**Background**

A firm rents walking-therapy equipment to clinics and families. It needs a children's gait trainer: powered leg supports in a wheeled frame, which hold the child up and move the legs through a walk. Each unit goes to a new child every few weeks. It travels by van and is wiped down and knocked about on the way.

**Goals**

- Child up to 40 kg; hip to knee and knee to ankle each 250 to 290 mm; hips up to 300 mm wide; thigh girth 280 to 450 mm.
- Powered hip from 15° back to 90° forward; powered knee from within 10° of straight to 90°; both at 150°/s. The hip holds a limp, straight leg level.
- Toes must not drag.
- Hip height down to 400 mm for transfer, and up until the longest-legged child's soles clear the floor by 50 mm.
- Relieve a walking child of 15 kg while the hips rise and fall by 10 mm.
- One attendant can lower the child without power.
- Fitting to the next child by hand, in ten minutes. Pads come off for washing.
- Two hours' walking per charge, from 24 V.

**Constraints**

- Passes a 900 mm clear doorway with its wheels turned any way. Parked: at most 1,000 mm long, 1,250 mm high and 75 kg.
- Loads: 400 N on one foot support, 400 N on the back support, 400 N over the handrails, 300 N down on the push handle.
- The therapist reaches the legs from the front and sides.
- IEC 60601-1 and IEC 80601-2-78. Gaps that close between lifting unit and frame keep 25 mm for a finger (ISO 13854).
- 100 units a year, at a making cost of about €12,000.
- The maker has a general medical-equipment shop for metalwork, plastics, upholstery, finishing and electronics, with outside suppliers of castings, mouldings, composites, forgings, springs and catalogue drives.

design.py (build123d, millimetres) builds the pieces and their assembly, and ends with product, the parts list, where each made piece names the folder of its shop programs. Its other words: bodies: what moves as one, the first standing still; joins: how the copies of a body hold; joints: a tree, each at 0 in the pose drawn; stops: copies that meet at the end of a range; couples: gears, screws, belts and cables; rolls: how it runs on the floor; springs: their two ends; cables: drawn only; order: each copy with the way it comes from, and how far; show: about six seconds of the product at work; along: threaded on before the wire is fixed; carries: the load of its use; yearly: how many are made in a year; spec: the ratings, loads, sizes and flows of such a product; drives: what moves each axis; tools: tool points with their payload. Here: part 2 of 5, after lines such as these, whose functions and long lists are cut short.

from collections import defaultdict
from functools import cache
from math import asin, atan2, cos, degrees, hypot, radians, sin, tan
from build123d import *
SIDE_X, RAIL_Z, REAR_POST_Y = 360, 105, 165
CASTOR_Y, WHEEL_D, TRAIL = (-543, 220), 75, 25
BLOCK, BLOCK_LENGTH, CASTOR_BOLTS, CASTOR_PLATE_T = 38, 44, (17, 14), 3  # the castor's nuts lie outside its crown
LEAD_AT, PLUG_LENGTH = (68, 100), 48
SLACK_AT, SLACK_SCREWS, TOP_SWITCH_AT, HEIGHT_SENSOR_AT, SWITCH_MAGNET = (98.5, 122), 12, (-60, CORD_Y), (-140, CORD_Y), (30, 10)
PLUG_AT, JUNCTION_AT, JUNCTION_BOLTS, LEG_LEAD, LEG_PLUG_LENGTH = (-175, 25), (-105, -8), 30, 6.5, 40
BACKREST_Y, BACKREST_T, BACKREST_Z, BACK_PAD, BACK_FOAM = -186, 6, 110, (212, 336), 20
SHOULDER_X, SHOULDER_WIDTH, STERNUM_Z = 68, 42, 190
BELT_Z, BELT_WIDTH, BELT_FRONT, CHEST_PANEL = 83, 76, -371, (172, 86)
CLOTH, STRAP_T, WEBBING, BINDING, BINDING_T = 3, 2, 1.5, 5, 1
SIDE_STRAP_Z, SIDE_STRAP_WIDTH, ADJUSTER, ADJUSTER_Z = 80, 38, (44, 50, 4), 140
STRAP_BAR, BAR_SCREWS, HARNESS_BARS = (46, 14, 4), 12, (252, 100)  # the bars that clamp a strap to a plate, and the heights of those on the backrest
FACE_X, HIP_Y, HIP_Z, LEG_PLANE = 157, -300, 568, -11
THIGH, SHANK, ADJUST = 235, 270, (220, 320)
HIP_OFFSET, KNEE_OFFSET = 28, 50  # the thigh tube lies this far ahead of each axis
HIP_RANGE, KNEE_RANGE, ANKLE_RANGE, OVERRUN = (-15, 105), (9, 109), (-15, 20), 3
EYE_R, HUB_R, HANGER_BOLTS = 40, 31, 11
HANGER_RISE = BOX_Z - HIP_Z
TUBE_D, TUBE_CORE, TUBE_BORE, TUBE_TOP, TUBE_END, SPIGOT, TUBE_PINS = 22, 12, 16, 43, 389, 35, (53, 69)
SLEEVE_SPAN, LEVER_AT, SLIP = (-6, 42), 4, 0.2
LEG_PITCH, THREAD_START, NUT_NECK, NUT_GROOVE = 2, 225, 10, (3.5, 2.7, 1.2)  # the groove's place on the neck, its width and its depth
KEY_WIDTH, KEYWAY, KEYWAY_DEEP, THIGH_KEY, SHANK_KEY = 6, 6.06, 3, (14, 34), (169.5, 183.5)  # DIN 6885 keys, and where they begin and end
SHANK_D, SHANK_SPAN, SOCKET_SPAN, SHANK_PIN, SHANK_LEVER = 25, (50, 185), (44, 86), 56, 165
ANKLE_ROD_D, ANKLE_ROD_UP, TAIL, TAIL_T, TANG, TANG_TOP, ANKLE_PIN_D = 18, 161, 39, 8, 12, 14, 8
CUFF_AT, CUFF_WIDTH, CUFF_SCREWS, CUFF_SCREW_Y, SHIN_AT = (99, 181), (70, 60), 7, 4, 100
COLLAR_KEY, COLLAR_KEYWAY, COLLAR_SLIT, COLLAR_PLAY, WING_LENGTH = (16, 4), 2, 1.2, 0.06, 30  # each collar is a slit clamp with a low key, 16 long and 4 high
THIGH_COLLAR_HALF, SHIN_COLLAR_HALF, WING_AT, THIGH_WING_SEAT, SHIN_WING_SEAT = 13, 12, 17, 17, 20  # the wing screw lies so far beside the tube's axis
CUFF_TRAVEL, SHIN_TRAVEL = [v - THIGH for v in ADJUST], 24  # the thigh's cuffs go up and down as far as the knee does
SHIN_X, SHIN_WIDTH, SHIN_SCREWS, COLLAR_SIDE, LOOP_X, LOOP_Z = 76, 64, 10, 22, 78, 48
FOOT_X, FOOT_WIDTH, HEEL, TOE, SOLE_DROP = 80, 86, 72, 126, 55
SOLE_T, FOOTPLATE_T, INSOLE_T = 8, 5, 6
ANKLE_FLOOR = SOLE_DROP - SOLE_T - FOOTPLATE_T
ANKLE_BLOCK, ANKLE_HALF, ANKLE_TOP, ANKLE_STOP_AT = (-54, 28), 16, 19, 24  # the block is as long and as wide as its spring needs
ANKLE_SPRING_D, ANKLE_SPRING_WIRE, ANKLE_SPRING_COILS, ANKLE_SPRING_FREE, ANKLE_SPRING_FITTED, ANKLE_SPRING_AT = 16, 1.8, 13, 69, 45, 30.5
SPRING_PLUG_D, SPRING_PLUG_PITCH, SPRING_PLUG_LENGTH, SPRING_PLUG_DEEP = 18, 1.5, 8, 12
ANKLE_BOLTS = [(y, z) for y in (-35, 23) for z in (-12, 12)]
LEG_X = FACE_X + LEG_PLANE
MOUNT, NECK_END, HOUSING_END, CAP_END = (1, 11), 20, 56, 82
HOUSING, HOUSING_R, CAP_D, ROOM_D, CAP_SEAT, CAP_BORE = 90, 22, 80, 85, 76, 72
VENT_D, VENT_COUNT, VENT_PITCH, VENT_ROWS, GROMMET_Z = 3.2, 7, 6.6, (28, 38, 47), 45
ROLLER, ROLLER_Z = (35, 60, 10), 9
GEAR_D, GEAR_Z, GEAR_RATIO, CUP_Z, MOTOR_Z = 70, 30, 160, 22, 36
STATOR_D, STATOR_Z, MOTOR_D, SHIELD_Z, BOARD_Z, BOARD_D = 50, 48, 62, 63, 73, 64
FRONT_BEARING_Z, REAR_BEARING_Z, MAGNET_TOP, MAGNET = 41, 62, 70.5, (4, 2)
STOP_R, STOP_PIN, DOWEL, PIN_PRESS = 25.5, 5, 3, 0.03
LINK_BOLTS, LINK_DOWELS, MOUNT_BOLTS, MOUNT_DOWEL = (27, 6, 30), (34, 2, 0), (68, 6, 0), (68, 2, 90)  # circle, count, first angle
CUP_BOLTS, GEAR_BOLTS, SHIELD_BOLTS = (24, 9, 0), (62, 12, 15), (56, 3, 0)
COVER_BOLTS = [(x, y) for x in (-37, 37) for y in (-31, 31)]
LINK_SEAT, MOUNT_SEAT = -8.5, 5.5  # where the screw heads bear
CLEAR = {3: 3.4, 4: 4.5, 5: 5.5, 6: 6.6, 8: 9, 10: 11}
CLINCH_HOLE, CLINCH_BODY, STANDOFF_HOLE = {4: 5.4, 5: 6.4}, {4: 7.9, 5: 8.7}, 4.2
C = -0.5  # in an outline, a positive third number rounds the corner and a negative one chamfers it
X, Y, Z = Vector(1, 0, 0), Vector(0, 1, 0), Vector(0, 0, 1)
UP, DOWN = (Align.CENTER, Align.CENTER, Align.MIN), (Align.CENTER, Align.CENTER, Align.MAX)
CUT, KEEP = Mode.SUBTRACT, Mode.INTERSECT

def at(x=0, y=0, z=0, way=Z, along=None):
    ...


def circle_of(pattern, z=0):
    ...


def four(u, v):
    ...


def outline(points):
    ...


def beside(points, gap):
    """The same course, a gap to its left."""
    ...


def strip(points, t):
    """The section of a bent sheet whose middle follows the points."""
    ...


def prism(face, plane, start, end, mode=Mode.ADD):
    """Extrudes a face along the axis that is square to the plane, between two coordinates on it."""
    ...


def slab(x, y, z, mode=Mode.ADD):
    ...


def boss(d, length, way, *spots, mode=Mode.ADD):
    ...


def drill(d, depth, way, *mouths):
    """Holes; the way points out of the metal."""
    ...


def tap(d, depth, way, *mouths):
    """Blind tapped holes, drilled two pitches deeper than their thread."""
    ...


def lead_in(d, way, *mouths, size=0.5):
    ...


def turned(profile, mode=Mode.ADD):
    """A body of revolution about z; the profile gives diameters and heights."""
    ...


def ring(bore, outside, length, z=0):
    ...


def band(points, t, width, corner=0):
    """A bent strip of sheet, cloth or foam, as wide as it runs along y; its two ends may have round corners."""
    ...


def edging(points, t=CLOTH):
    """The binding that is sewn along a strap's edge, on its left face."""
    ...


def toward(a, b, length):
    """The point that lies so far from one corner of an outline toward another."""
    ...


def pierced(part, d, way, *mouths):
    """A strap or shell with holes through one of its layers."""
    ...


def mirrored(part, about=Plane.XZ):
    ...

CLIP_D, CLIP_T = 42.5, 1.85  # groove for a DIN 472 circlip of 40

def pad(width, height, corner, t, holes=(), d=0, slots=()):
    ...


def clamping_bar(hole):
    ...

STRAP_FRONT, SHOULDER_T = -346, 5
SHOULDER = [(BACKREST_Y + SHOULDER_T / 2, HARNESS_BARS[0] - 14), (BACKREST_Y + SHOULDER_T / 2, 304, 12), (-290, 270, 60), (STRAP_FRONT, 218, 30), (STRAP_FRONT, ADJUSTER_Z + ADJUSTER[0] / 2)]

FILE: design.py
SIDE_STRAP = [(BACKREST_Y + WEBBING / 2, HARNESS_BARS[1] + 14), (BACKREST_Y + WEBBING / 2, SIDE_STRAP_Z, 3), (STRAP_FRONT + 3, SIDE_STRAP_Z, 35), (STRAP_FRONT + 3, ADJUSTER_Z - 6, 1.5 * WEBBING),
              (STRAP_FRONT - 3, ADJUSTER_Z - 6, 1.5 * WEBBING), (STRAP_FRONT - 3, 50)]  # its tail lets the harness out by 60


def anchored(points, t, width, height):
    """A strap of the harness, with holes for the screws of its bar."""
    return pierced(band(points, t, width), CLEAR[4], X, *[(BACKREST_Y + t, s * BAR_SCREWS, height) for s in (-1, 1)])


@cache
def make_shoulder_strap():
    return anchored(SHOULDER, SHOULDER_T, SHOULDER_WIDTH, HARNESS_BARS[0])


@cache
def make_side_strap():
    return anchored(SIDE_STRAP, WEBBING, SIDE_STRAP_WIDTH, HARNESS_BARS[1])


@cache
def make_sternum_strap():
    with BuildPart() as p:
        Box(2 * SHOULDER_X + 20, 20, 2, align=UP)
    return p.part


POST_FACE = FACE_X - 5
BELT = [(11, -BELT_FRONT), (104, -BELT_FRONT, 50), (POST_FACE + CLOTH / 2, 328, 10), (POST_FACE + CLOTH / 2, 272, 10), (122, 226)]


@cache
def make_belt():
    return band(BELT, CLOTH, BELT_WIDTH)


@cache
def make_belt_tongue():  # at the widest hips it still laps the chest panel by 100
    z = -BELT_FRONT - (CLOTH + STRAP_T) / 2
    return band([(60, z), (-83, z, 47.5), (-100, z - 15)], STRAP_T, BELT_WIDTH - 6)


@cache
def make_belt_loop():  # goes round the belt post
    half = [(POST_FACE - 0.5, 22), (POST_FACE - 0.5, 14, 1.5), (POST_FACE - 8.8, 14, 1.5)]
    return band([(x, -HIP_Y - z, *r) for x, z, *r in half] + [(x, z - HIP_Y, *r) for x, z, *r in half[::-1]], BINDING_T, 56)


@cache
def make_belt_binding():
    return edging([toward(BELT[1], BELT[2], 22)] + BELT[2:])


@cache
def make_chest_panel():
    return pad(*CHEST_PANEL, 12, 5)


@cache
def make_panel_binding():
    with BuildPart() as p:
        with BuildSketch():
            RectangleRounded(*CHEST_PANEL, 12)
            RectangleRounded(*(v - 2 * BINDING for v in CHEST_PANEL), 12 - BINDING, mode=CUT)
        extrude(amount=BINDING_T)
    return p.part


HANGER_SPOTS = [(x - HANGER_RISE, y) for x, y in four(HANGER_BOLTS, HANGER_BOLTS)]
TONGUE, BELT_SEAT = 10, -14


@cache
def make_belt_post():
    low, high, top, face = 21 - HANGER_RISE, -21 - HANGER_RISE, -HANGER_RISE - BELT_Z - BELT_WIDTH / 2 - 2, POST_FACE - FACE_X
    with BuildPart() as p:
        prism(outline([(low, -29, 4), (low, 29, 4), (high, 29, 4), (high, -29, 4)]), Plane.XY, -19, MOUNT[0])
        prism(outline([(high, -19), (high, -13, 5.5), (top, -13, 8), (top, 13, 8), (high, 13, 5.5), (high, 19), (low, 19), (low, -19)]), Plane.XY, face - 8, face)
        slab((-HANGER_RISE - TONGUE / 2 + 0.03, -HANGER_RISE + TONGUE / 2 - 0.03), (-29, 29), (MOUNT[0], MOUNT[0] + 2.5))
        drill(CLEAR[6], 20, -Z, *[(*q, -19) for q in HANGER_SPOTS])
        drill(11, BELT_SEAT + 19, -Z, *[(*q, -19) for q in HANGER_SPOTS])
    return p.part


# ---------------------------------------------------------------- joint drive

def square_body(start, end):
    h = HOUSING / 2
    prism(outline([(x, y, HOUSING_R) for x, y in ((-h, -h), (h, -h), (h, h), (-h, h))]), Plane.XY, start, end)


FLANGE_END, SEAT_END, ROLLER_END = NECK_END + 3, MOTOR_Z + 5, ROLLER_Z + ROLLER[2]
NECK_Z = MOUNT[1] + 0.4  # the mount bears on the roller ring, and so clamps it: the gap is twice what ring and seats can stray


@cache
def make_gear_housing():
    with BuildPart() as p:
        square_body(NECK_END, FLANGE_END)
        boss(2 * EYE_R, NECK_END - NECK_Z, Z, (0, 0, NECK_Z))
        boss(ROOM_D - 0.1, 1.5, Z, (0, 0, FLANGE_END))
        boss(GEAR_D + 6, SEAT_END - FLANGE_END, Z, (0, 0, FLANGE_END))
        drill(54, SEAT_END, Z, (0, 0, SEAT_END))
        drill(GEAR_D, SEAT_END - GEAR_Z, Z, (0, 0, SEAT_END))  # H7 for the circular spline
        drill(ROLLER[1], ROLLER_END - NECK_Z, -Z, (0, 0, NECK_Z))  # H7 for the crossed roller ring
        lead_in(GEAR_D, Z, (0, 0, SEAT_END), size=1)
        lead_in(ROLLER[1], -Z, (0, 0, NECK_Z))
        tap(3, 6.5, Z, *circle_of(GEAR_BOLTS, GEAR_Z))
        tap(4, 12, -Z, *circle_of(MOUNT_BOLTS, NECK_Z))
        drill(DOWEL, 6, -Z, *circle_of(MOUNT_DOWEL, NECK_Z))
        drill(CLEAR[3], 3, -Z, *[(*q, NECK_END) for q in COVER_BOLTS])
    return p.part


COVER_FLOOR, CAP_SCREW_Z, SEAM = HOUSING_END - 5, HOUSING_END - 2.5, 1.2
CAP_SCREW_WAYS = [Vector(1, s, 0).normalized() for s in (-1, 1)]  # in the two lower corners
CORNER_R = (HOUSING / 2 - HOUSING_R) / cos(radians(45)) + HOUSING_R


@cache
def make_vented_cover():
    with BuildPart() as p:
        square_body(FLANGE_END, HOUSING_END)
        drill(ROOM_D, COVER_FLOOR - FLANGE_END, -Z, (0, 0, FLANGE_END))
        lead_in(ROOM_D, -Z, (0, 0, FLANGE_END))
        drill(CAP_SEAT, HOUSING_END - COVER_FLOOR, Z, (0, 0, HOUSING_END))
        lead_in(CAP_SEAT, Z, (0, 0, HOUSING_END), size=0.3)
        tap(3, 8.5, -Z, *[(*q, FLANGE_END) for q in COVER_BOLTS])
        for way in CAP_SCREW_WAYS:
            drill(3, 18, way, way * CORNER_R + Z * CAP_SCREW_Z)
            drill(CLEAR[3], 9, way, way * CORNER_R + Z * CAP_SCREW_Z)
        for s in (-1, 1):
            drill(VENT_D, 11, Y * s, *[((k - (VENT_COUNT - 1) / 2) * VENT_PITCH, s * HOUSING / 2, z) for k in range(VENT_COUNT) for z in VENT_ROWS])
        drill(10, 5, -X, (-HOUSING / 2, 0, GROMMET_Z))
    return p.part


END_CAP = [(CAP_BORE, COVER_FLOOR, C), (CAP_SEAT - 0.1, COVER_FLOOR, C), (CAP_SEAT - 0.1, HOUSING_END), (CAP_D - 2, HOUSING_END), (CAP_D - 2, HOUSING_END + SEAM),
           (CAP_D, HOUSING_END + SEAM), (CAP_D, CAP_END, -1), (0, CAP_END), (0, CAP_END - 1.5), (CAP_BORE, CAP_END - 1.5)]


@cache
def make_end_cap():
    with BuildPart() as p:
        turned(END_CAP)
    return p.part


FLANGE_D, FLANGE_PILOT, CUP_BORE = 42, 14, 16
JOURNAL_END = ROLLER_END - 0.02  # faced to suit the measured ring, so that the clamp disc nips the ring and lies flat under its screws
OUTPUT_FLANGE = [(0, -3), (FLANGE_PILOT - 0.02, -3, C), (FLANGE_PILOT - 0.02, 0), (FLANGE_D, 0, C), (FLANGE_D, ROLLER_Z), (ROLLER[0], ROLLER_Z), (ROLLER[0], JOURNAL_END, C),
                 (CUP_BORE - 0.02, JOURNAL_END), (CUP_BORE - 0.02, CUP_Z + 3, C), (0, CUP_Z + 3)]
ROD_SEAT = CUP_Z - 7


@cache
def make_output_flange():
    with BuildPart() as p:
        turned(OUTPUT_FLANGE)
        tap(5, 7, -Z, *circle_of(LINK_BOLTS))
        drill(DOWEL, 6.5, -Z, *circle_of(LINK_DOWELS))
        tap(4, 7.2, Z, *circle_of(CUP_BOLTS, JOURNAL_END))
        drill(6.03, CUP_Z + 4 - ROD_SEAT, Z, (0, 0, CUP_Z + 3))
    return p.part


CLAMP_DISC = [(CUP_BORE, ROLLER_END, C), (FLANGE_D, ROLLER_END, C), (FLANGE_D, CUP_Z, C), (CUP_BORE, CUP_Z)]


@cache
def make_clamp_disc():
    with BuildPart() as p:
        turned(CLAMP_DISC)
        drill(CLEAR[4], 3, Z, *circle_of(CUP_BOLTS, CUP_Z))
    return p.part


MAGNET_SEAT = MAGNET_TOP - MAGNET[1]
SENSOR_ROD = [(0, ROD_SEAT), (6, ROD_SEAT, C), (6, MAGNET_TOP, C), (MAGNET[0] + 0.05, MAGNET_TOP), (MAGNET[0] + 0.05, MAGNET_SEAT), (0, MAGNET_SEAT)]
O_RING_Z = MOTOR_Z + 2.5
MOTOR_HOUSING = [(24, MOTOR_Z, C), (GEAR_D - 0.04, MOTOR_Z, C), (GEAR_D - 0.04, O_RING_Z - 1), (67.6, O_RING_Z - 1), (67.6, O_RING_Z + 1), (GEAR_D - 0.04, O_RING_Z + 1),
                 (GEAR_D - 0.04, SEAT_END), (MOTOR_D, SEAT_END), (MOTOR_D, SHIELD_Z), (STATOR_D, SHIELD_Z, C), (STATOR_D, STATOR_Z), (STATOR_D - 3, STATOR_Z), (STATOR_D - 3, FRONT_BEARING_Z + 5),
                 (24.03, FRONT_BEARING_Z + 5, C), (24.03, FRONT_BEARING_Z), (21, FRONT_BEARING_Z), (21, MOTOR_Z + 4), (24, MOTOR_Z + 4)]
SHIELD_END = SHIELD_Z + 4
END_SHIELD = [(24.03, REAR_BEARING_Z, C), (STATOR_D - 0.03, REAR_BEARING_Z, -0.3), (STATOR_D - 0.03, SHIELD_Z), (MOTOR_D, SHIELD_Z), (MOTOR_D, SHIELD_END, C), (28, SHIELD_END),
              (28, SHIELD_END + 1), (21, SHIELD_END + 1), (21, SHIELD_END + 0.2), (24.03, SHIELD_END + 0.2)]
ROTOR_SHAFT = [(8, GEAR_Z + 2), (10, GEAR_Z + 2), (10, GEAR_Z), (13.97, GEAR_Z, C), (13.97, MOTOR_Z - 0.5), (15, MOTOR_Z - 0.5, -0.3), (15, FRONT_BEARING_Z + 5), (17, FRONT_BEARING_Z + 5), (17, REAR_BEARING_Z, -0.3),
               (15, REAR_BEARING_Z), (15, SHIELD_END + 0.5, C), (8, SHIELD_END + 0.5)]
STACK_END, SHAFT_FLAT, RELIEF_D = STATOR_Z + 11, 6, 7


@cache
def make_sensor_rod():
    with BuildPart() as p:
        turned(SENSOR_ROD)
    return p.part


@cache
def make_motor_housing():
    with BuildPart() as p:
        turned(MOTOR_HOUSING)
        drill(RELIEF_D, SHIELD_Z - SEAT_END, Z, *circle_of(GEAR_BOLTS, SHIELD_Z))  # room for the gear's screws and their driver
        slab((-MOTOR_D / 2, -20), (-8, 8), (STACK_END, SHIELD_Z), CUT)  # the motor's leads are laid in this notch
        drill(CLEAR[3], 5, Z, *circle_of(GEAR_BOLTS, SEAT_END))
        tap(3, 7.5, Z, *circle_of(SHIELD_BOLTS, SHIELD_Z))
    return p.part


@cache
def make_end_shield():
    with BuildPart() as p:
        turned(END_SHIELD)
        drill(CLEAR[3], 4, Z, *circle_of(SHIELD_BOLTS, SHIELD_END))
        drill(RELIEF_D, 4, Z, *circle_of(GEAR_BOLTS, SHIELD_END))
    return p.part


@cache
def make_rotor_shaft():
    with BuildPart() as p:
        turned(ROTOR_SHAFT)
        slab((SHAFT_FLAT, 9), (-9, 9), (GEAR_Z, MOTOR_Z - 0.5), CUT)  # drives the wave generator
    return p.part


@cache
def make_driver_board():
    with BuildPart() as p:
        Cylinder(BOARD_D / 2, 1.6, align=UP)
        drill(3.2, 1.6, -Z, *circle_of(SHIELD_BOLTS))
    return p.part


# ---------------------------------------------------------------- links

def drive_seat(span):
    """What every mount has: it clamps the roller ring's outer race, and its arc slot is the joint's hard stop."""
    drill(FLANGE_D + 2, 10, Z, (0, 0, MOUNT[1]))
    drill(52, MOUNT[1] - ROLLER_Z + 1, Z, (0, 0, MOUNT[1]))
    drill(ROLLER[1], MOUNT[1] - ROLLER_Z, Z, (0, 0, MOUNT[1]))
    lead_in(ROLLER[1], Z, (0, 0, MOUNT[1]))
    drill(CLEAR[4], 10, -Z, *circle_of(MOUNT_BOLTS, MOUNT[0]))
    drill(7.5, MOUNT_SEAT - MOUNT[0], -Z, *circle_of(MOUNT_BOLTS, MOUNT[0]))
    drill(DOWEL, 10, Z, *circle_of(MOUNT_DOWEL, MOUNT[1]))
    half = (span[1] - span[0]) / 2 + OVERRUN - 2
    with BuildSketch(Plane.XY.offset(MOUNT[0]), mode=Mode.PRIVATE) as slot:
        SlotArc(Edge.make_circle(STOP_R - 0.5, start_angle=180 - half, end_angle=180 + half), 7)
    extrude(slot.sketch, amount=5, mode=CUT)


def output_hub(t, *pin_angles):
    """What every link has at a drive: pilot, six screws, two dowels and the stop pin."""
    drill(FLANGE_PILOT, t, Z, (0, 0, 0))
    lead_in(FLANGE_PILOT, Z, (0, 0, 0))
    drill(CLEAR[5], t, Z, *circle_of(LINK_BOLTS))
    drill(9.5, t + LINK_SEAT, -Z, *circle_of(LINK_BOLTS, -t))
    drill(DOWEL, 6, Z, *circle_of(LINK_DOWELS))
    drill(STOP_PIN - PIN_PRESS, t, Z, *[circle_of((2 * STOP_R, 1, a))[0] for a in pin_angles])


HIP_PIN, KNEE_PIN = 180 + sum(HIP_RANGE) / 2, 180 - sum(KNEE_RANGE) / 2


@cache
def make_hanger():
    with BuildPart() as p:
        with BuildSketch(Plane.XY.offset(MOUNT[0])) as s:
            Circle(EYE_R)
            add(outline([(0, -23.5), (0, 23.5), (-HANGER_RISE - 23, 23.5, 3), (-HANGER_RISE - 23, -23.5, 3)]))
            fillet([v for v in s.vertices() if abs(Vector(v).length - EYE_R) < 0.01 and v.X < 0], 10)
        extrude(amount=MOUNT[1] - MOUNT[0])
        drive_seat(HIP_RANGE)
        slab((-HANGER_RISE - TONGUE / 2, -HANGER_RISE + TONGUE / 2), (-30, 30), (MOUNT[0], MOUNT[0] + 3), CUT)
        drill(CLEAR[6], 10, Z, *[(*q, MOUNT[1]) for q in HANGER_SPOTS])
    return p.part


HIP_LINK_T, HIP_LINK_R, KNEE_LINK_T = 21, 10, 14
HIP_LINK_SCREWS = [(x, -25, -HIP_LINK_T) for x in (-22, 34)]


@cache
def make_left_hip_link():
    front, t = -HIP_OFFSET - TUBE_D / 2, HIP_LINK_T
    with BuildPart() as p:
        with BuildSketch() as s:
            Circle(HUB_R)
            add(outline([(-27, front), (TUBE_TOP, front), (TUBE_TOP, front + TUBE_D + 2), (18, 25), (-27, -15)]))
        extrude(amount=-t)
        prism(outline([(front, -t, HIP_LINK_R), (HUB_R + 1, -t), (HUB_R + 1, 0), (front, 0, HIP_LINK_R)]), Plane.YZ, -HUB_R - 1, TUBE_TOP, KEEP)
        boss(TUBE_BORE - 0.2, SPIGOT, X, (TUBE_TOP, -HIP_OFFSET, LEG_PLANE))
        output_hub(t, HIP_PIN)
        tap(4, 7.2, -Z, *HIP_LINK_SCREWS)
        drill(4, TUBE_D, -Y, *[(x, front, LEG_PLANE) for x in TUBE_PINS])
    return p.part


@cache
def make_right_hip_link():
    return mirrored(make_left_hip_link())


SHANK_END = SHANK_SPAN[1] + 2 * NUT_NECK
THIGH_TICKS = range(ADJUST[0] + 10 + SLEEVE_SPAN[0], ADJUST[1] + 1 + SLEEVE_SPAN[0], 10)  # read at the knee bracket's top
SHANK_TICKS = range(ADJUST[0] + 30 - SHANK_END, ADJUST[1] + 1 - SHANK_END, 10)  # read at the nut's lower edge


def keyway(r, start, end, ticks):
    """The groove in which a key slides and a lever bears, on the +x side; a tick in its floor marks each 10 mm."""
    floor = r - KEYWAY_DEEP
    with BuildSketch(Plane.YZ.offset(floor), mode=Mode.PRIVATE) as groove:
        SlotCenterPoint((0, (start + end) / 2), (0, end), KEYWAY)
    extrude(groove.sketch, amount=KEYWAY_DEEP, mode=CUT)
    with BuildSketch(Plane.YZ.offset(floor), mode=Mode.PRIVATE) as marks:
        with Locations(*[(0, z) for z in ticks]):
            SlotOverall(4.5, 1.1)
    extrude(marks.sketch, amount=-0.3, mode=CUT)


def collar_keyway(r, side, span):
    """The groove for a collar's key, on the +x or -x side; the span is that of its straight flanks."""
    with BuildSketch(Plane.YZ.offset(side * (r - COLLAR_KEYWAY)), mode=Mode.PRIVATE) as groove:
        SlotCenterPoint((0, sum(span) / 2), (0, span[1]), KEYWAY)
    extrude(groove.sketch, amount=side * COLLAR_KEYWAY, mode=CUT)


def key_window(plane, span, depth):
    """The slot into which a key is pressed from outside; the plane lies on the tube's axis, with its x along it."""
    with BuildSketch(plane, mode=Mode.PRIVATE) as window:
        with Locations((sum(span) / 2, 0)):
            SlotOverall(span[1] - span[0], KEY_WIDTH - 0.02)
    extrude(window.sketch, amount=depth, mode=CUT)


def neck(d, start):
    """The spigot on which a length nut turns; the nut's three dog-point screws run in its groove."""
    place, width, deep = NUT_GROOVE
    a, b = start + place, start + place + width
    return [(d, start), (d, a), (d - 2 * deep, a), (d - 2 * deep, b), (d, b), (d, start + NUT_NECK)]


THIGH_COLLAR_END, SHIN_COLLAR_END = CUFF_AT[0] + THIGH_COLLAR_HALF, SHIN_AT + SHIN_COLLAR_HALF  # each key lies flush with its collar's lower face
CUFF_GROOVE = (THIGH_COLLAR_END - COLLAR_KEY[0] + CUFF_TRAVEL[0], 210)
SHIN_GROOVE = (SHIN_COLLAR_END - COLLAR_KEY[0] - 2, SHIN_COLLAR_END + SHIN_TRAVEL)
THIGH_TUBE = [(TUBE_BORE, TUBE_TOP), (TUBE_D, TUBE_TOP), (TUBE_D, TUBE_END, -1.3), (TUBE_CORE, TUBE_END, C), (TUBE_CORE, TUBE_TOP + SPIGOT + 1.7), (TUBE_BORE, TUBE_TOP + SPIGOT + 1)]

@cache
def make_thigh_tube():
    """z runs down from the hip, x forward. Its lower half is threaded M22x2 for the barrel."""
    with BuildPart() as p:
        turned(THIGH_TUBE)
        keyway(TUBE_D / 2, ADJUST[0] + LEVER_AT, ADJUST[1] + THIGH_KEY[1] - KEY_WIDTH / 2, THIGH_TICKS)
        drill(4, TUBE_D, X, *[(TUBE_D / 2, 0, z) for z in TUBE_PINS])
        drill(3.5, 6, X, *[(TUBE_D / 2, 0, z) for z in range(125, 206, 20)])
        collar_keyway(TUBE_D / 2, 1, CUFF_GROOVE)
    return p.part


LEVER_PAD, BARREL_NECK, SHANK_NECK, SHANK_HEAD = 20, 28, 24, 30


@cache
def make_left_knee_bracket():
    y, z, (top, low) = -KNEE_OFFSET, LEG_PLANE, SLEEVE_SPAN
    section = [(y + 15, MOUNT[1]), (y + 15, z - 15, 14), (y - 13, z - 15, 12), (y - LEVER_PAD, z - 6, 2), (y - LEVER_PAD, z + 6, 2), (y - 8, MOUNT[1], 8)]
    spigot = lathed([(0, low), *neck(BARREL_NECK, low), (0, low + NUT_NECK)])
    with BuildPart() as p:
        with BuildSketch(Plane.XY.offset(MOUNT[0])) as s:
            Circle(EYE_R)
            add(outline([(top, 0), (top, y), (low, y), (low, -8, 10), (36, 17)]))
            fillet([v for v in s.vertices() if abs(v.X - top) < 0.01 and v.Y > y + 1], 6.2)
        extrude(amount=MOUNT[1] - MOUNT[0])
        prism(outline(section), Plane.YZ, top, low)
        with Locations(at(0, y, z, X)):
            add(spigot)
        drive_seat(KNEE_RANGE)
        drill(TUBE_D + SLIP, low + NUT_NECK - top, X, (low + NUT_NECK, y, z))
        lead_in(TUBE_D + SLIP, X, (low + NUT_NECK, y, z))
        drill(5, 10, Z, (*COVER_BOLTS[2], MOUNT[1]))  # lets a key reach the cover's screw
        drill(6, LEVER_PAD, -Y, (LEVER_AT, y - LEVER_PAD, z))
        key_window(Plane((0, y, z), x_dir=X, z_dir=-Y), THIGH_KEY, LEVER_PAD)
    return p.part


@cache
def make_right_knee_bracket():
    return mirrored(make_left_knee_bracket())


DOG_WAYS = [Vector(q).normalized() for q in circle_of((2, 3, 0))]
DOG_AT = NUT_GROOVE[0] + NUT_GROOVE[1] / 2


def nut_grip(d, start, end):
    """A length nut's flutes, and between them the holes for its three dog-point screws."""
    boss(9, end - start, Z, *[q for k, q in enumerate(circle_of((d + 7.4, 18, 0), start)) if k % 6], mode=CUT)
    for way in DOG_WAYS:
        drill(4, 7, way, way * d / 2 + Z * (start + DOG_AT))


def nut_skirt(d, start):
    """The bore in which a length nut takes its neck, from the shoulder to the rim."""
    return [(d + SLIP, start + NUT_NECK + 0.05), (d + SLIP, start + SLIP, C)]


BARREL_COLLAR, BARREL_D, SHANK_NUT_D = (SLEEVE_SPAN[1], SLEEVE_SPAN[1] + 18), 36, 34
BARREL_THREAD, SHANK_THREAD = (BARREL_COLLAR[0] + NUT_NECK + 0.05, 76), (SHANK_SPAN[1] + NUT_NECK + 0.05, SHANK_END)
BARREL = [(TUBE_D, BARREL_THREAD[0]), *nut_skirt(BARREL_NECK, BARREL_COLLAR[0]), (BARREL_D, BARREL_COLLAR[0] + SLIP), (BARREL_D, BARREL_COLLAR[1]), (29, BARREL_COLLAR[1]),
          (29, 95, C), (TUBE_D + 0.5, 95, C), (TUBE_D + 0.5, BARREL_THREAD[1]), (TUBE_D, BARREL_THREAD[1])]
SHANK_NUT = [(ANKLE_ROD_D, SHANK_THREAD[0]), *nut_skirt(SHANK_NECK, SHANK_SPAN[1]), (SHANK_NUT_D, SHANK_SPAN[1] + SLIP), (SHANK_NUT_D, SHANK_END), (ANKLE_ROD_D, SHANK_END)]
SHIN_TUBE_D = SHANK_D - 0.05
SHANK_TUBE = [(ANKLE_ROD_D + SLIP, SHANK_SPAN[0]), (SHIN_TUBE_D, SHANK_SPAN[0], C), (SHIN_TUBE_D, SHANK_LEVER - 7), (SHANK_HEAD, SHANK_LEVER - 7, -1.5), (SHANK_HEAD, SHANK_SPAN[1]),
              *neck(SHANK_NECK, SHANK_SPAN[1]), (ANKLE_ROD_D + SLIP, SHANK_SPAN[1] + NUT_NECK, C)]


@cache
def make_barrel():
    """The nut that sets the thigh's length and carries its load."""
    with BuildPart() as p:
        turned(BARREL)
        nut_grip(BARREL_D, *BARREL_COLLAR)
    return p.part


@cache
def make_shank_nut():
    with BuildPart() as p:
        turned(SHANK_NUT)
        nut_grip(SHANK_NUT_D, SHANK_SPAN[1], SHANK_END)
    return p.part


LINK_PLATE, PLATE_SCREWS = 8, [(51, -13), (51, 13), (72, 0)]


@cache
def make_knee_link():
    start, end = SOCKET_SPAN
    with BuildPart() as p:
        with BuildSketch():
            Circle(HUB_R)
            add(outline([(14, -27.5), (start, -20), (start, 20), (14, 27.5)]))
        extrude(amount=-KNEE_LINK_T)
        prism(outline([(start, -20), (end - 20, -15), (end - 20, 15), (start, 20)]), Plane.XY, -KNEE_LINK_T, 0)
        prism(outline([(-15, LEG_PLANE - 15, 8), (15, LEG_PLANE - 15, 8), (15, LEG_PLANE + 15), (-15, LEG_PLANE + 15)]), Plane.YZ, start, end)
        prism(outline([(start, -20), (end - 20, -15), (end - 6, -8, 4), (end - 6, 8, 4), (end - 20, 15), (start, 20)]), Plane.XY, 0, LINK_PLATE)
        output_hub(KNEE_LINK_T, KNEE_PIN, -KNEE_PIN)
        drill(SHANK_D, end - SHANK_SPAN[0], X, (end, 0, LEG_PLANE))
        lead_in(SHANK_D, X, (end, 0, LEG_PLANE))
        drill(4, 40, -Y, (SHANK_PIN, -20, LEG_PLANE))
        tap(4, 7.2, Z, *[(*q, LINK_PLATE) for q in PLATE_SCREWS[:2]])
        drill(4, LINK_PLATE, Z, (*PLATE_SCREWS[2], LINK_PLATE))
    return p.part


@cache
def make_shank_tube():
    with BuildPart() as p:
        turned(SHANK_TUBE)
        drill(6, 10, X, (SHANK_HEAD / 2, 0, SHANK_LEVER))
        key_window(Plane((0, 0, 0), x_dir=Z, z_dir=X), SHANK_KEY, SHANK_HEAD / 2)
        drill(4, 34, X, (17, 0, SHANK_PIN))
        collar_keyway(SHANK_D / 2, -1, SHIN_GROOVE)
    return p.part


ANKLE_ROD = [(0, -TAIL), (ANKLE_ROD_D, -TAIL), (ANKLE_ROD_D, ANKLE_ROD_UP, -1.3), (0, ANKLE_ROD_UP)]


@cache
def make_ankle_rod():
    """z runs up from the ankle, x forward. Above its flats it is threaded M18x2 for the shank's nut."""
    r = ANKLE_ROD_D / 2
    with BuildPart() as p:
        turned(ANKLE_ROD)
        for s in (-1, 1):
            slab((-r, r), (s * TANG / 2, s * r), (-TAIL, TANG_TOP), CUT)
            prism(outline([(s * TAIL_T / 2, -TAIL), (s * TAIL_T / 2, -16, 5.5), (s * r, -11), (s * r, -TAIL)]), Plane.XZ, -r, r, CUT)
        drill(ANKLE_PIN_D - PIN_PRESS, 2 * r, Y, (0, r, 0))
        keyway(r, ADJUST[0] - SHANK_KEY[1] + KEY_WIDTH / 2, ADJUST[1] - SHANK_LEVER, SHANK_TICKS)
    return p.part


EAR, BLOCK_SLOT = (TANG / 2 + 1.1, 14), (28, 60, 3)  # each ear's inner and outer face; the slot in the outer face: its place, length and width
ANKLE_BUSH, SPRING_ROOM = (ANKLE_PIN_D + 0.03, 10, 7.5, 15), (ANKLE_SPRING_D + 0.5, 65)


@cache
def make_left_ankle_block():
    """In the frame of the ankle; z = 0 is the rod's middle. It is a fork: the bushes in its two ears take the foot's sideways moment, and the rod's tail swings clear of the pocket's walls."""
    (front, rear), top, half = ANKLE_BLOCK, ANKLE_TOP, ANKLE_HALF
    with BuildPart() as p:
        prism(outline([(front, -half, 2), (rear, -half, 2), (rear, half, 2), (front, half, 2)]), Plane.YZ, top, ANKLE_FLOOR)
        ear = [(top + 1, 22), (top, 22), (top, 16, 3.2), (-10, 9, 8)]
        for s in (-1, 1):
            prism(outline(ear + [(q[0], -q[1], *q[2:]) for q in ear[::-1]]), Plane.XY, *sorted(s * z for z in EAR))
        prism(outline([(y, s * EAR[0], 3.2) for y, s in ((-18, -1), (21, -1), (21, 1), (-18, 1))]), Plane.YZ, top, ANKLE_FLOOR, CUT)
        with BuildSketch(Plane.XY.offset(half)), Locations((BLOCK_SLOT[0], (front + rear) / 2)):
            SlotOverall(*BLOCK_SLOT[1:], rotation=90)
        extrude(amount=-1, mode=CUT)
        drill(ANKLE_BUSH[1], 2 * half, Z, (0, 0, half))
        drill(*SPRING_ROOM, -Y, (ANKLE_SPRING_AT, front, 0))
        drill(SPRING_PLUG_D, SPRING_PLUG_DEEP, -Y, (ANKLE_SPRING_AT, front, 0))
        drill(4, 10, Y, (ANKLE_STOP_AT, rear, 0))
        tap(4, 8.5, X, *[(ANKLE_FLOOR, *q) for q in ANKLE_BOLTS])
    return p.part


@cache
def make_right_ankle_block():
    return mirrored(make_left_ankle_block())


PIN_SHOULDER = EAR[1] + 0.3  # the pin is pressed into the rod, and its head and washer stand clear of the ears
ANKLE_PIN = [(0, -PIN_SHOULDER - 2), (12, -PIN_SHOULDER - 2, C), (12, -PIN_SHOULDER), (ANKLE_PIN_D, -PIN_SHOULDER), (ANKLE_PIN_D, PIN_SHOULDER, -0.3), (4.6, PIN_SHOULDER),
             (4.6, PIN_SHOULDER + 1.5), (6, PIN_SHOULDER + 1.5), (6, PIN_SHOULDER + 10, -0.7), (0, PIN_SHOULDER + 10)]
SPRING_PLUG = [(5, 0), (SPRING_PLUG_D, 0, -1), (SPRING_PLUG_D, SPRING_PLUG_LENGTH, -1), (5, SPRING_PLUG_LENGTH)]


@cache
def make_spring_plug():  # it sets the spring, by 0.13 N m a turn, and carries the toe-down stop
    with BuildPart() as p:
        turned(SPRING_PLUG)
        drill(2.5, 3, Z, *circle_of((11, 2, 0), SPRING_PLUG_LENGTH))  # for a pin spanner
    return p.part


@cache
def make_ankle_pin():
    with BuildPart() as p:
        turned(ANKLE_PIN)
    return p.part


@cache
def make_ankle_spring():
    return ring(ANKLE_SPRING_D - 2 * ANKLE_SPRING_WIRE, ANKLE_SPRING_D, ANKLE_SPRING_FITTED)


# ---------------------------------------------------------------- cuffs: x runs outward from the robot's middle, y up the limb, z forward

BAR_X, BAR_T, SHELL_T, FOAM_T, PAD_T = LEG_X - 16, 4, 2, 6, 5
CUFF_FOAM, CUFF_BACK, CUFF_INSIDE, LAP = 10, -58, 20, STRAP_T + 0.1
SHELL_X = BAR_X - BAR_T - STRAP_T - SHELL_T / 2
# The upper shell backs only the thigh's outer side and its rear, so the strap sets the cuff's size. The loop is stitched into the bight of its short end; the long end turns back through it, for girths from 250 to 500
CUFF_SHELL = [(SHELL_X, 18), (SHELL_X, CUFF_BACK, 45), (70, CUFF_BACK)]
# The lower shell backs the outer side and the front. Behind it there is only cloth, so nothing hard lies in the hollow of the knee
LOWER_SHELL = [(SHELL_X, -14), (SHELL_X, LOOP_Z - 4 - (STRAP_T + SHELL_T) / 2, 22), (92, LOOP_Z - 4 - (STRAP_T + SHELL_T) / 2)]
STRAP_X, STRAP_BACK = SHELL_X + (SHELL_T + STRAP_T) / 2, CUFF_BACK - (SHELL_T + STRAP_T) / 2
CUFF_LAP = [(STRAP_X + LAP, -9), (STRAP_X + LAP, STRAP_BACK - LAP, 49), (CUFF_INSIDE - LAP, STRAP_BACK - LAP, 49), (CUFF_INSIDE - LAP, LOOP_Z + 4, 47)]
CUFF_STRAP = CUFF_LAP + [(LOOP_X - 3, LOOP_Z + 4, 3), (LOOP_X - 3, LOOP_Z - 4, 3), (CUFF_INSIDE, LOOP_Z - 4, 45), (CUFF_INSIDE, STRAP_BACK, 47), (STRAP_X, STRAP_BACK, 47),
                         (STRAP_X, LOOP_Z - 4, 24), (LOOP_X + 3, LOOP_Z - 4, 3), (LOOP_X + 3, LOOP_Z + 4, 3)]
ROUND_TUBE = LEG_X + (TUBE_D + STRAP_T) / 2
UPPER_TONGUE, LOWER_TONGUE = [(STRAP_X + LAP, LOOP_Z + 4, 27), (STRAP_X + LAP, 21)], [(ROUND_TUBE, LOOP_Z + 4, 24), (ROUND_TUBE, HIP_OFFSET - 5)]
BRACKET_X, BRACKET_T, SHIN_FRONT, SHIN_HALF, CALF = LEG_X - 19, (6, 5), 46, 41, -47  # the bracket's thickness in its leg and its arm
# The shin's shell is a shallow trough that any shin lies in; the strap goes round the calf and laps itself, for girths from 200 to 350
SHIN_STRAP = [(SHIN_X + x, *rest) for x, *rest in (
    (5, CALF), (-SHIN_HALF, CALF, 35), (-SHIN_HALF, 22.7, 12), (-22.7, SHIN_FRONT - CLOTH / 2, 31.5), (22.7, SHIN_FRONT - CLOTH / 2, 31.5), (SHIN_HALF, 22.7, 12), (SHIN_HALF, CALF - 3.1, 35),
    (-SHIN_HALF - 3.1, CALF - 3.1, 38.1), (-SHIN_HALF - 3.1, 18))]
SHIN_CROWN = [toward(SHIN_STRAP[2], SHIN_STRAP[3], 4.5), *SHIN_STRAP[3:5]]
SHIN_SHELL = beside([*SHIN_CROWN, toward(SHIN_STRAP[5], SHIN_STRAP[4], 4.5)], -(CLOTH + SHELL_T) / 2)
STUD_Z = SHIN_FRONT - CLOTH - SHELL_T


def collar_bore(d, x, z, half, side):
    """A collar's bore, with the keyway at its front (+1) or rear (-1)."""
    drill(d + COLLAR_PLAY, 2 * half, Y, (x, half, z))
    slab((x - KEY_WIDTH / 2 - 0.01, x + KEY_WIDTH / 2 + 0.01), (-half, half), (z, z + side * key_top(d)), CUT)


def key_top(d):
    return d / 2 - COLLAR_KEYWAY + 0.1 + COLLAR_KEY[1]


@cache
def make_thigh_collar():
    x, z, half, side, rear = LEG_X, HIP_OFFSET, THIGH_COLLAR_HALF, LEG_X + THIGH_WING_SEAT, -4
    with BuildPart() as p:
        prism(outline([(BAR_X, z + 17, 10), (side, z + 17, 10), (side, 4, 2), (x + 6, rear, 3), (BAR_X, rear, 1)]), Plane.XZ, -half, half)
        collar_bore(TUBE_D, x, z, half, 1)
        slab((x - COLLAR_SLIT / 2, x + COLLAR_SLIT / 2), (-half, half), (rear, z), CUT)
        drill(5, side - BAR_X, X, (side, 0, z - WING_AT))
        drill(CLEAR[5], THIGH_WING_SEAT, X, (side, 0, z - WING_AT))
        tap(4, 11.5, -X, *[(BAR_X, s * CUFF_SCREWS, CUFF_SCREW_Y) for s in (-1, 1)])
    return p.part


@cache
def make_cuff_bar():
    """x runs down the thigh, z forward."""
    low, high = CUFF_SCREW_Y - 11, CUFF_SCREW_Y + 10
    with BuildPart() as p:
        prism(outline([(x, z, 5) for x, z in ((CUFF_AT[0] - 18, low), (CUFF_AT[1] + 18, low), (CUFF_AT[1] + 18, high), (CUFF_AT[0] - 18, high))]), Plane.XZ, -BAR_T / 2, BAR_T / 2)
        for d, x in zip((CLEAR[4], 4), CUFF_AT):
            drill(d, BAR_T, Y, *[(x + s * CUFF_SCREWS, BAR_T / 2, CUFF_SCREW_Y) for s in (-1, 1)])
    return p.part


def cuff_spots(x):
    return [(x, s * CUFF_SCREWS, CUFF_SCREW_Y) for s in (-1, 1)]


def cuff_shell(points):
    return pierced(band(points, SHELL_T, CUFF_WIDTH[1] - 4, 5), CLEAR[4], X, *cuff_spots(SHELL_X + 2))


def cuff_foam(points, side):
    """It covers the shell's edges and the screws' heads."""
    ends = [toward(a, b, -3) for a, b in (points[:2], points[:0:-1])]
    return band(beside([ends[0], points[1], ends[1]], side * (SHELL_T + CUFF_FOAM) / 2), CUFF_FOAM, CUFF_WIDTH[1] + 6)


@cache
def make_cuff_shell():
    return cuff_shell(CUFF_SHELL)


@cache
def make_lower_shell():
    return cuff_shell(LOWER_SHELL)


@cache
def make_cuff_foam():
    return cuff_foam(CUFF_SHELL, -1)


@cache
def make_lower_foam():
    return cuff_foam(LOWER_SHELL, 1)


def cuff_strap(tongue, width):
    """Its two holes go over the shell's spacers."""
    return pierced(band(CUFF_STRAP + tongue, STRAP_T, width), 8.2, X, *cuff_spots(STRAP_X + 2))


@cache
def make_upper_strap():
    return cuff_strap(UPPER_TONGUE, CUFF_WIDTH[0])


@cache
def make_lower_strap():
    return cuff_strap(LOWER_TONGUE, CUFF_WIDTH[1])


@cache
def make_cuff_binding():
    return edging(CUFF_LAP + [(LOOP_X - 7, LOOP_Z + 4)], STRAP_T)


@cache
def make_upper_binding():
    return edging([(LOOP_X + 7, LOOP_Z + 4)] + UPPER_TONGUE, STRAP_T)


@cache
def make_lower_binding():
    return edging([(LOOP_X + 7, LOOP_Z + 4)] + LOWER_TONGUE, STRAP_T)


@cache
def make_thigh_pad():
    return band(beside([(CUFF_INSIDE, -7), CUFF_STRAP[6], (96, LOOP_Z - 4)], -(STRAP_T + PAD_T) / 2), PAD_T, 104, 4.5)


SHIN_COLLAR_REAR = -18


@cache
def make_shin_collar():
    side, half, front, rear = LEG_X + COLLAR_SIDE, SHIN_COLLAR_HALF, SHIN_WING_SEAT, SHIN_COLLAR_REAR
    with BuildPart() as p:
        prism(outline([(BRACKET_X, front, 2), (side, front, 1), (side, rear, 10), (BRACKET_X, rear, 2)]), Plane.XZ, -half, half)
        collar_bore(SHIN_TUBE_D, LEG_X, 0, half, -1)
        slab((LEG_X, side), (-half, half), (-COLLAR_SLIT / 2, COLLAR_SLIT / 2), CUT)
        drill(5, front - rear, Z, (LEG_X + WING_AT, 0, front))
        drill(CLEAR[5], front, Z, (LEG_X + WING_AT, 0, front))
        tap(4, 7.2, -X, *[(BRACKET_X, 0, s * SHIN_SCREWS) for s in (-1, 1)])
    return p.part


BRACKET_TIP, BRACKET_HALF = SHIN_X - 34, 13


@cache
def make_shin_bracket():
    inside, front = BRACKET_X - BRACKET_T[0], SHIN_FRONT + BRACKET_T[1]
    with BuildPart() as p:
        prism(outline([(BRACKET_X, -18), (BRACKET_X, front, 12), (BRACKET_TIP, front), (BRACKET_TIP, SHIN_FRONT), (inside, SHIN_FRONT, 6.5), (inside, -18)]), Plane.XZ, -BRACKET_HALF, BRACKET_HALF)
        fillet(p.faces().sort_by(Axis.X)[0].edges().filter_by(Axis.Z), 9)
        drill(CLEAR[4], BRACKET_T[0], X, *[(BRACKET_X, 0, s * SHIN_SCREWS) for s in (-1, 1)])
        with BuildSketch(Plane.XY.offset(SHIN_FRONT)), Locations((SHIN_X - 6, 0)):
            SlotOverall(38, CLEAR[6])
        extrude(amount=BRACKET_T[1], mode=CUT)
    return p.part


@cache
def make_shin_shell():
    return pierced(band(SHIN_SHELL, SHELL_T, 112, 8), 6, Z, (SHIN_X, 0, SHIN_FRONT))  # for a flush-head clinch stud: nothing stands out toward the shin


@cache
def make_shin_foam():
    return band(beside(SHIN_SHELL, -(SHELL_T + FOAM_T) / 2), FOAM_T, 116, 8)


@cache
def make_shin_strap():
    return pierced(band(SHIN_STRAP, CLOTH, SHIN_WIDTH), 7, Z, (SHIN_X, 0, SHIN_FRONT))


@cache
def make_shin_binding():
    return edging(SHIN_CROWN + SHIN_STRAP[5:])


@cache
def make_calf_pad():
    right, left = SHIN_X + SHIN_HALF, SHIN_X - SHIN_HALF
    return band(beside([(right, -7), (right, CALF, 35), (left, CALF, 35), (left, -7)], -(CLOTH + PAD_T) / 2), PAD_T, 112, 4.5)


# ---------------------------------------------------------------- feet: x runs outward from the foot's middle, y up, z forward from the ankle

FOOT_HALF = FOOT_WIDTH / 2
FOOT = [(-FOOT_HALF, -HEEL, 38), (FOOT_HALF, -HEEL, 38), (FOOT_HALF, TOE, 24), (-FOOT_HALF, TOE, 24)]
HEEL_CUP = beside([(-FOOT_HALF, 30)] + FOOT[:2] + [(FOOT_HALF, 30)], -CLOTH / 2)
HEEL_HEIGHT, STIRRUP_AT, TOE_STRAP_AT, FOOT_BAR_X = 74, -8, 75, 28
FOOT_BARS = [(s * FOOT_BAR_X, z) for z in (STIRRUP_AT, TOE_STRAP_AT) for s in (-1, 1)]  # they clamp stirrup and toe strap to the plate
FOOT_SCREWS = [(x, z + s * BAR_SCREWS) for x, z in FOOT_BARS for s in (-1, 1)]
STRAP_HALF = FOOT_HALF - STRAP_T / 2
UNDER_FOOT = [(STRAP_HALF, STRAP_T / 2, 3), (-STRAP_HALF, STRAP_T / 2, 3)]


@cache
def make_footplate():
    x, (front, rear) = LEG_X - FOOT_X, ANKLE_BLOCK
    edge, back = x + ANKLE_HALF + 2, -rear - 1
    tab = [(FOOT_HALF, back, 4), (edge, back, 3), (edge, -front, 3), (FOOT_HALF, -front, 20)]  # the forefoot's load passes the front radius
    with BuildPart() as p:
        prism(outline(FOOT[:2] + tab + FOOT[2:]), Plane.XZ, -FOOTPLATE_T / 2, FOOTPLATE_T / 2)
        drill(CLEAR[4], FOOTPLATE_T, Y, *[(u, FOOTPLATE_T / 2, v) for u, v in [(x + z, -y) for y, z in ANKLE_BOLTS] + FOOT_SCREWS])
    return p.part


@cache
def make_sole():
    with BuildPart() as p:
        prism(outline(FOOT), Plane.XZ, -SOLE_T / 2, SOLE_T / 2)
        drill(10, SOLE_T, Y, *[(x, SOLE_T / 2, z) for x, z in FOOT_SCREWS])
    return p.part


@cache
def make_insole():
    with BuildPart() as p:
        with BuildSketch(Plane.XZ):
            add(outline(FOOT))
            offset(amount=-4)
            with Locations(*FOOT_BARS):
                RectangleRounded(STRAP_BAR[1] + 1, STRAP_BAR[0] + 1, 3.5, mode=CUT)
        extrude(amount=INSOLE_T / 2, both=True)
    return p.part


@cache
def make_strap_bar():
    return clamping_bar(4)


def foot_strap(points, width):
    return pierced(band(points, STRAP_T, width), CLEAR[4], Z, *[(*q, STRAP_T) for q in four(FOOT_BAR_X, BAR_SCREWS)])


@cache
def make_stirrup():  # heel cup and instep strap are sewn to it
    return foot_strap([(STRAP_HALF, 45), *UNDER_FOOT, (-STRAP_HALF, 45)], STRAP_BAR[0])


@cache
def make_heel_cup():
    """x runs forward and z up; its sides fall toward the front."""
    with BuildPart() as p:
        prism(strip([(q[1], q[0], *q[2:]) for q in HEEL_CUP], CLOTH), Plane.XY, 0, HEEL_HEIGHT)
        prism(outline([(-HEEL - 5, 0), (-HEEL - 5, HEEL_HEIGHT), (-5, HEEL_HEIGHT, 15), (30, 30, 8), (30, 0)]), Plane.XZ, -60, 60, KEEP)
    return p.part


@cache
def make_toe_strap():  # its ends lap by 80, with hook and loop
    top = 54
    return foot_strap([(-12, top), (STRAP_HALF, top, 28), *UNDER_FOOT, (-STRAP_HALF, top + LAP, 28), (STRAP_HALF + LAP, top + LAP, 28 + LAP), (STRAP_HALF + LAP, 20)], 50)


@cache
def make_instep_strap():
    half = FOOT_HALF + 1.5 * CLOTH
    return band([(-half, 0), (-half, 82, 42), (half, 82, 42), (half, 0)], CLOTH, 42)


# ---------------------------------------------------------------- standard parts

CAP_HEAD = {3: 5.5, 4: 7, 5: 8.5, 6: 10, 8: 13}
BUTTON_HEAD = {4: 7.6, 5: 9.5, 6: 10.5}
KEY = {3: 2.5, 4: 3, 5: 4, 6: 5, 8: 6, 10: 8}
NUT_FLATS = {5: 8, 6: 10, 8: 13}


def hexagon(flats, start, end, mode=Mode.ADD):
    with BuildSketch(mode=Mode.PRIVATE) as s:
        RegularPolygon(flats / 2, 6, major_radius=False)
    prism(s.sketch.face(), Plane.XY, start, end, mode)


def lathed(profile):
    with BuildPart() as p:
        turned(profile)
    return p.part


@cache
def make_cap_screw(d, length):
    with BuildPart() as p:
        turned([(0, -length), (d, -length, -0.1 * d), (d, 0), (CAP_HEAD[d], 0), (CAP_HEAD[d], d, -0.08 * d), (0, d)])
        hexagon(KEY[d], 0.45 * d, d, CUT)
    return p.part


@cache
def make_button_screw(d, length):
    with BuildPart() as p:
        turned([(0, -length), (d, -length, -0.1 * d), (d, 0), (BUTTON_HEAD[d], 0), (BUTTON_HEAD[d], 0.1 * d), (1.4 * d, 0.38 * d), (0.8 * d, 0.55 * d), (0, 0.55 * d)])
        hexagon(KEY[d - 1], 0.2 * d, d, CUT)
    return p.part


@cache
def make_set_screw(d, length):
    with BuildPart() as p:
        turned([(0, -length), (d, -length, -0.11 * d), (d, 0), (0, 0)])
        hexagon(d / 2, -0.4 * d, 0, CUT)
    return p.part


DOG_SCREW = 5


@cache
def make_dog_screw():
    """Its origin is the tip of its dog."""
    with BuildPart() as p:
        turned([(0, 0), (2.5, 0), (2.5, 1.25), (4, 1.25, -0.4), (4, DOG_SCREW), (0, DOG_SCREW)])
        hexagon(2, DOG_SCREW - 1.5, DOG_SCREW, CUT)
    return p.part


@cache
def make_key(span):
    with BuildPart() as p:
        with BuildSketch():
            SlotOverall(span[1] - span[0], KEY_WIDTH)
        extrude(amount=KEY_WIDTH)
    return p.part


@cache
def make_collar_key():
    with BuildPart() as p:
        Box(COLLAR_KEY[0], KEY_WIDTH, COLLAR_KEY[1], align=(Align.MAX, Align.CENTER, Align.MAX))
    return p.part


@cache
def make_dowel(d, length):
    return lathed([(0, 0), (d, 0, -0.1 * d), (d, length, -0.1 * d), (0, length)])


@cache
def make_lock_nut(d, height):
    with BuildPart() as p:
        hexagon(NUT_FLATS[d], 0, 0.74 * height)
        boss(0.9 * NUT_FLATS[d], height, Z, (0, 0, 0))
        drill(d, height, -Z, (0, 0, 0))
    return p.part


@cache
def make_thin_nut(d):
    with BuildPart() as p:
        hexagon(NUT_FLATS[d], 0, d / 2)
        drill(d, d, -Z, (0, 0, 0))
    return p.part


@cache
def make_dome_nut():
    with BuildPart() as p:
        hexagon(10, 0, 4.8)
        turned([(0, 4.8), (9.5, 4.8), (9.5, 12, 4.5), (0, 12)])
        drill(6, 7.2, -Z, (0, 0, 0))
    return p.part


def wings(d):
    half = [(0.9, 0.47), (1.95, 1.3), (2.5, 2.3), (1.7, 2.6), (0.6, 1.3)]
    turned([(0, 0), (2 * d, 0), (1.6 * d, 1.3 * d), (0, 1.3 * d)])
    prism(outline([(x * d, z * d) for x, z in half + [(-x, z) for x, z in half[::-1]]]), Plane.XZ, -0.2 * d, 0.2 * d)


@cache
def make_wing_nut():
    with BuildPart() as p:
        wings(6)
        drill(6, 9, -Z, (0, 0, 0))
    return p.part


@cache
def make_wing_screw():
    with BuildPart() as p:
        wings(5)
        boss(5, WING_LENGTH, -Z, (0, 0, 0))
    return p.part


@cache
def make_washer(bore, outside, t):
    return ring(bore, outside, t)


@cache
def make_clinch_nut(d):
    return lathed([(d, -0.9), (CLINCH_HOLE[d], -0.9), (CLINCH_HOLE[d], 0), (CLINCH_BODY[d], 0), (CLINCH_BODY[d], 2), (d, 2)])


@cache
def make_clinch_stud():
    return lathed([(0, 0), (6, 0), (6, 18, -0.6), (0, 18)])


@cache
def make_clinch_standoff():
    return ring(3, STANDOFF_HOLE, 8)


@cache
def make_hex_standoff():
    with BuildPart() as p:
        hexagon(5, 0, BOARD_Z - SHIELD_END)
        boss(3, 10, -Z, (0, 0, 0))
        drill(3, 5, Z, (0, 0, BOARD_Z - SHIELD_END))
    return p.part


@cache
def make_race(bore, outside, width):
    return ring(bore, outside, width)


@cache
def make_o_ring(bore, cord):
    with BuildPart() as p:
        Torus((bore + cord) / 2, cord / 2)
    return p.part


@cache
def make_magnet(d, height):
    return lathed([(0, 0), (d, 0, -0.15), (d, height, -0.15), (0, height)])


@cache
def make_circlip():
    with BuildPart() as p:
        turned([(36, 0), (CLIP_D, 0), (CLIP_D, 1.75), (36, 1.75)])
        slab((0, 30), (-5, 5), (0, 2), CUT)
    return p.part


@cache
def make_grommet(hole, bore, wall):
    return lathed([(bore, -wall - 1.5), (hole + 1.5, -wall - 1.5, -0.6), (hole + 1.5, -wall), (hole, -wall), (hole, 0), (hole + 5, 0), (hole + 5, 3, 1), (bore + 3, 7), (bore, 7)])


@cache
def make_blank():
    return lathed([(0, 0), (4.8, 0), (4.8, -4), (5.6, -4), (6.6, -1.9), (5.9, -1.9), (5.9, 0), (9, 0), (9, 0.5), (6, 1.2), (0, 1.2)])


@cache
def make_open_grommet(hole, bore, wall):
    return lathed([(bore, -wall - 0.8), (hole + 1.5, -wall - 0.8), (hole + 1.5, -wall), (hole, -wall), (hole, 0), (hole + 2, 0), (hole + 2, 1.2, C), (bore, 1.2)])


@cache
def make_tube_plug():
    return lathed([(0, 0), (8, 0), (8, -10), (TUBE_CORE + 0.4, -10, -1), (TUBE_CORE + 0.4, 0), (TUBE_D - 3, 0), (TUBE_D - 3, 2, 1), (0, 2)])


# ---------------------------------------------------------------- bought units

CASTOR_TOP, WHEEL_Y = RAIL_Z - BLOCK / 2, 20
CASTOR_SEAT = CASTOR_TOP - CASTOR_PLATE_T


@cache
def make_castor_plate():
    """On the swivel's axis at the floor; x is the way it trails."""
    with BuildPart() as p:
        with BuildSketch(Plane.XY.offset(CASTOR_SEAT)):
            RectangleRounded(BLOCK_LENGTH, BLOCK, 4)
        extrude(amount=CASTOR_PLATE_T)
        boss(25, 4, -Z, (0, 0, CASTOR_SEAT))
        boss(12, 26, -Z, (0, 0, CASTOR_SEAT))
        boss(17, 2, -Z, (0, 0, CASTOR_SEAT - 26))
        drill(CLEAR[5], CASTOR_PLATE_T, Z, *[(*q, CASTOR_TOP) for q in four(*CASTOR_BOLTS)])
    return p.part


@cache
def make_castor_body():
    top = CASTOR_SEAT - 4.05
    with BuildPart() as p:
        prism(outline([(-14, top - 3), (-10, 42, 8), (TRAIL - 4, 22, 12), (TRAIL + 20, 32, 10), (TRAIL + 18, top - 9, 6), (16, top - 6), (14, top - 3)]), Plane.XZ, -11.5, 11.5)
        turned([(0, 48), (23, 48), (23, 66), (32, 74), (32, top), (0, top)])
        drill(12.1, 26, Z, (0, 0, top))
        boss(17.2, 2.2, -Z, (0, 0, CASTOR_SEAT - 25.95), mode=CUT)
        drill(8.1, 24, Y, (TRAIL, 12, WHEEL_D / 2))
    return p.part


@cache
def make_castor_pedal():
    side = [(2, 14.25), (30, 17.2, 6), (44, 30), (46, 27), (31, 13.5, 6), (2, 11)]  # behind the axle, and under the plate's top
    with BuildPart() as p:
        prism(outline([(TRAIL + x, CASTOR_TOP - z, *r) for x, z, *r in side]), Plane.XZ, -9, 9)
    return p.part


@cache
def make_castor_wheels():
    side = [(8, 11.6), (16, 11.6), (16, WHEEL_Y - 4), (63, WHEEL_Y - 4), (63, WHEEL_Y + 7, 1.5), (22, WHEEL_Y + 8), (0, WHEEL_Y + 8)]
    return lathed([(p[0], -p[1], *p[2:]) for p in side[::-1]] + side)


@cache
def make_castor_tyre():
    return lathed([(63, -5), (WHEEL_D, -5, 4), (WHEEL_D, 6, 4), (63, 6)])


@cache
def make_hub_cap():
    return lathed([(0, 0), (22, 0), (21, 1.5), (12, 2.5), (0, 2.5)])


@cache
def make_stop_body():
    return lathed([(0, -42), (20, -42, 1), (20, -12), (22, -12), (22, 0), (29, 0), (29, 10, 1), (0, 10)])

@cache
def make_stop_head():
    return lathed([(0, 10), (30, 10), (30, 18), (36, 19), (36, 24, 2.5), (0, 25)])


@cache
def make_panel_part(hole, face, depth):
    """A switch or socket with a fine thread, for a round hole."""
    return lathed([(0, -depth), (hole, -depth, C), (hole, 0), (face, 0), (face, 2.5, C), (0.7 * hole, 2.5), (0.7 * hole, 4, C), (0, 4)])


@cache
def make_panel_nut(d):
    with BuildPart() as p:
        hexagon(d + 4, 0, 3)
        drill(d, 3, -Z, (0, 0, 0))
    return p.part


@cache
def make_lead_socket():
    return lathed([(0, -14), (16, -14, C), (16, 0), (22, 0), (22, 2.5, C), (16, 2.5), (16, 11, C), (0, 11)])


@cache
def make_plug():
    return lathed([(16, 2.5), (20, 2.5), (20, 15), (27, 22), (27, 42, 2), (13, PLUG_LENGTH), (0, PLUG_LENGTH), (0, 12), (16, 12)])


@cache
def make_leg_socket():
    return lathed([(0, -14), (12, -14, C), (12, 0), (17, 0), (17, 2.5, C), (12, 2.5), (12, 10, C), (0, 10)])


@cache
def make_leg_plug():
    return lathed([(12, 2.5), (16, 2.5), (16, 30, 2), (10, LEG_PLUG_LENGTH), (0, LEG_PLUG_LENGTH), (0, 11), (12, 11)])


@cache
def make_barrel_sensor():
    return lathed([(0, -30), (12, -30, C), (12, 0), (16, 0), (16, 2, C), (0, 2)])


@cache
def make_slack_switch():
    """z runs from the mounting face, x up."""
    with BuildPart() as p:
        prism(outline([(x, y, 2) for x, y in ((-18, -12), (18, -12), (18, 12), (-18, 12))]), Plane.XY, 0, 14)
        prism(strip([(10, 0), (44, 5)], 8), Plane.XY, 14, 16)
        boss(12, 32, Z, (44, 5, 16))
        drill(4, 9, -Z, (SLACK_SCREWS, 0, 0), (-SLACK_SCREWS, 0, 0))
    return p.part


def footed(size, foot):
    """A case with a screw hole in a foot at each end."""
    with BuildPart() as p:
        Box(*size, align=UP)
        fillet(p.edges().filter_by(Axis.Z), 3)
        Box(2 * foot + 12, 16, 2, align=UP)
        drill(CLEAR[4], 2, Z, (foot, 0, 2), (-foot, 0, 2))
    return p.part
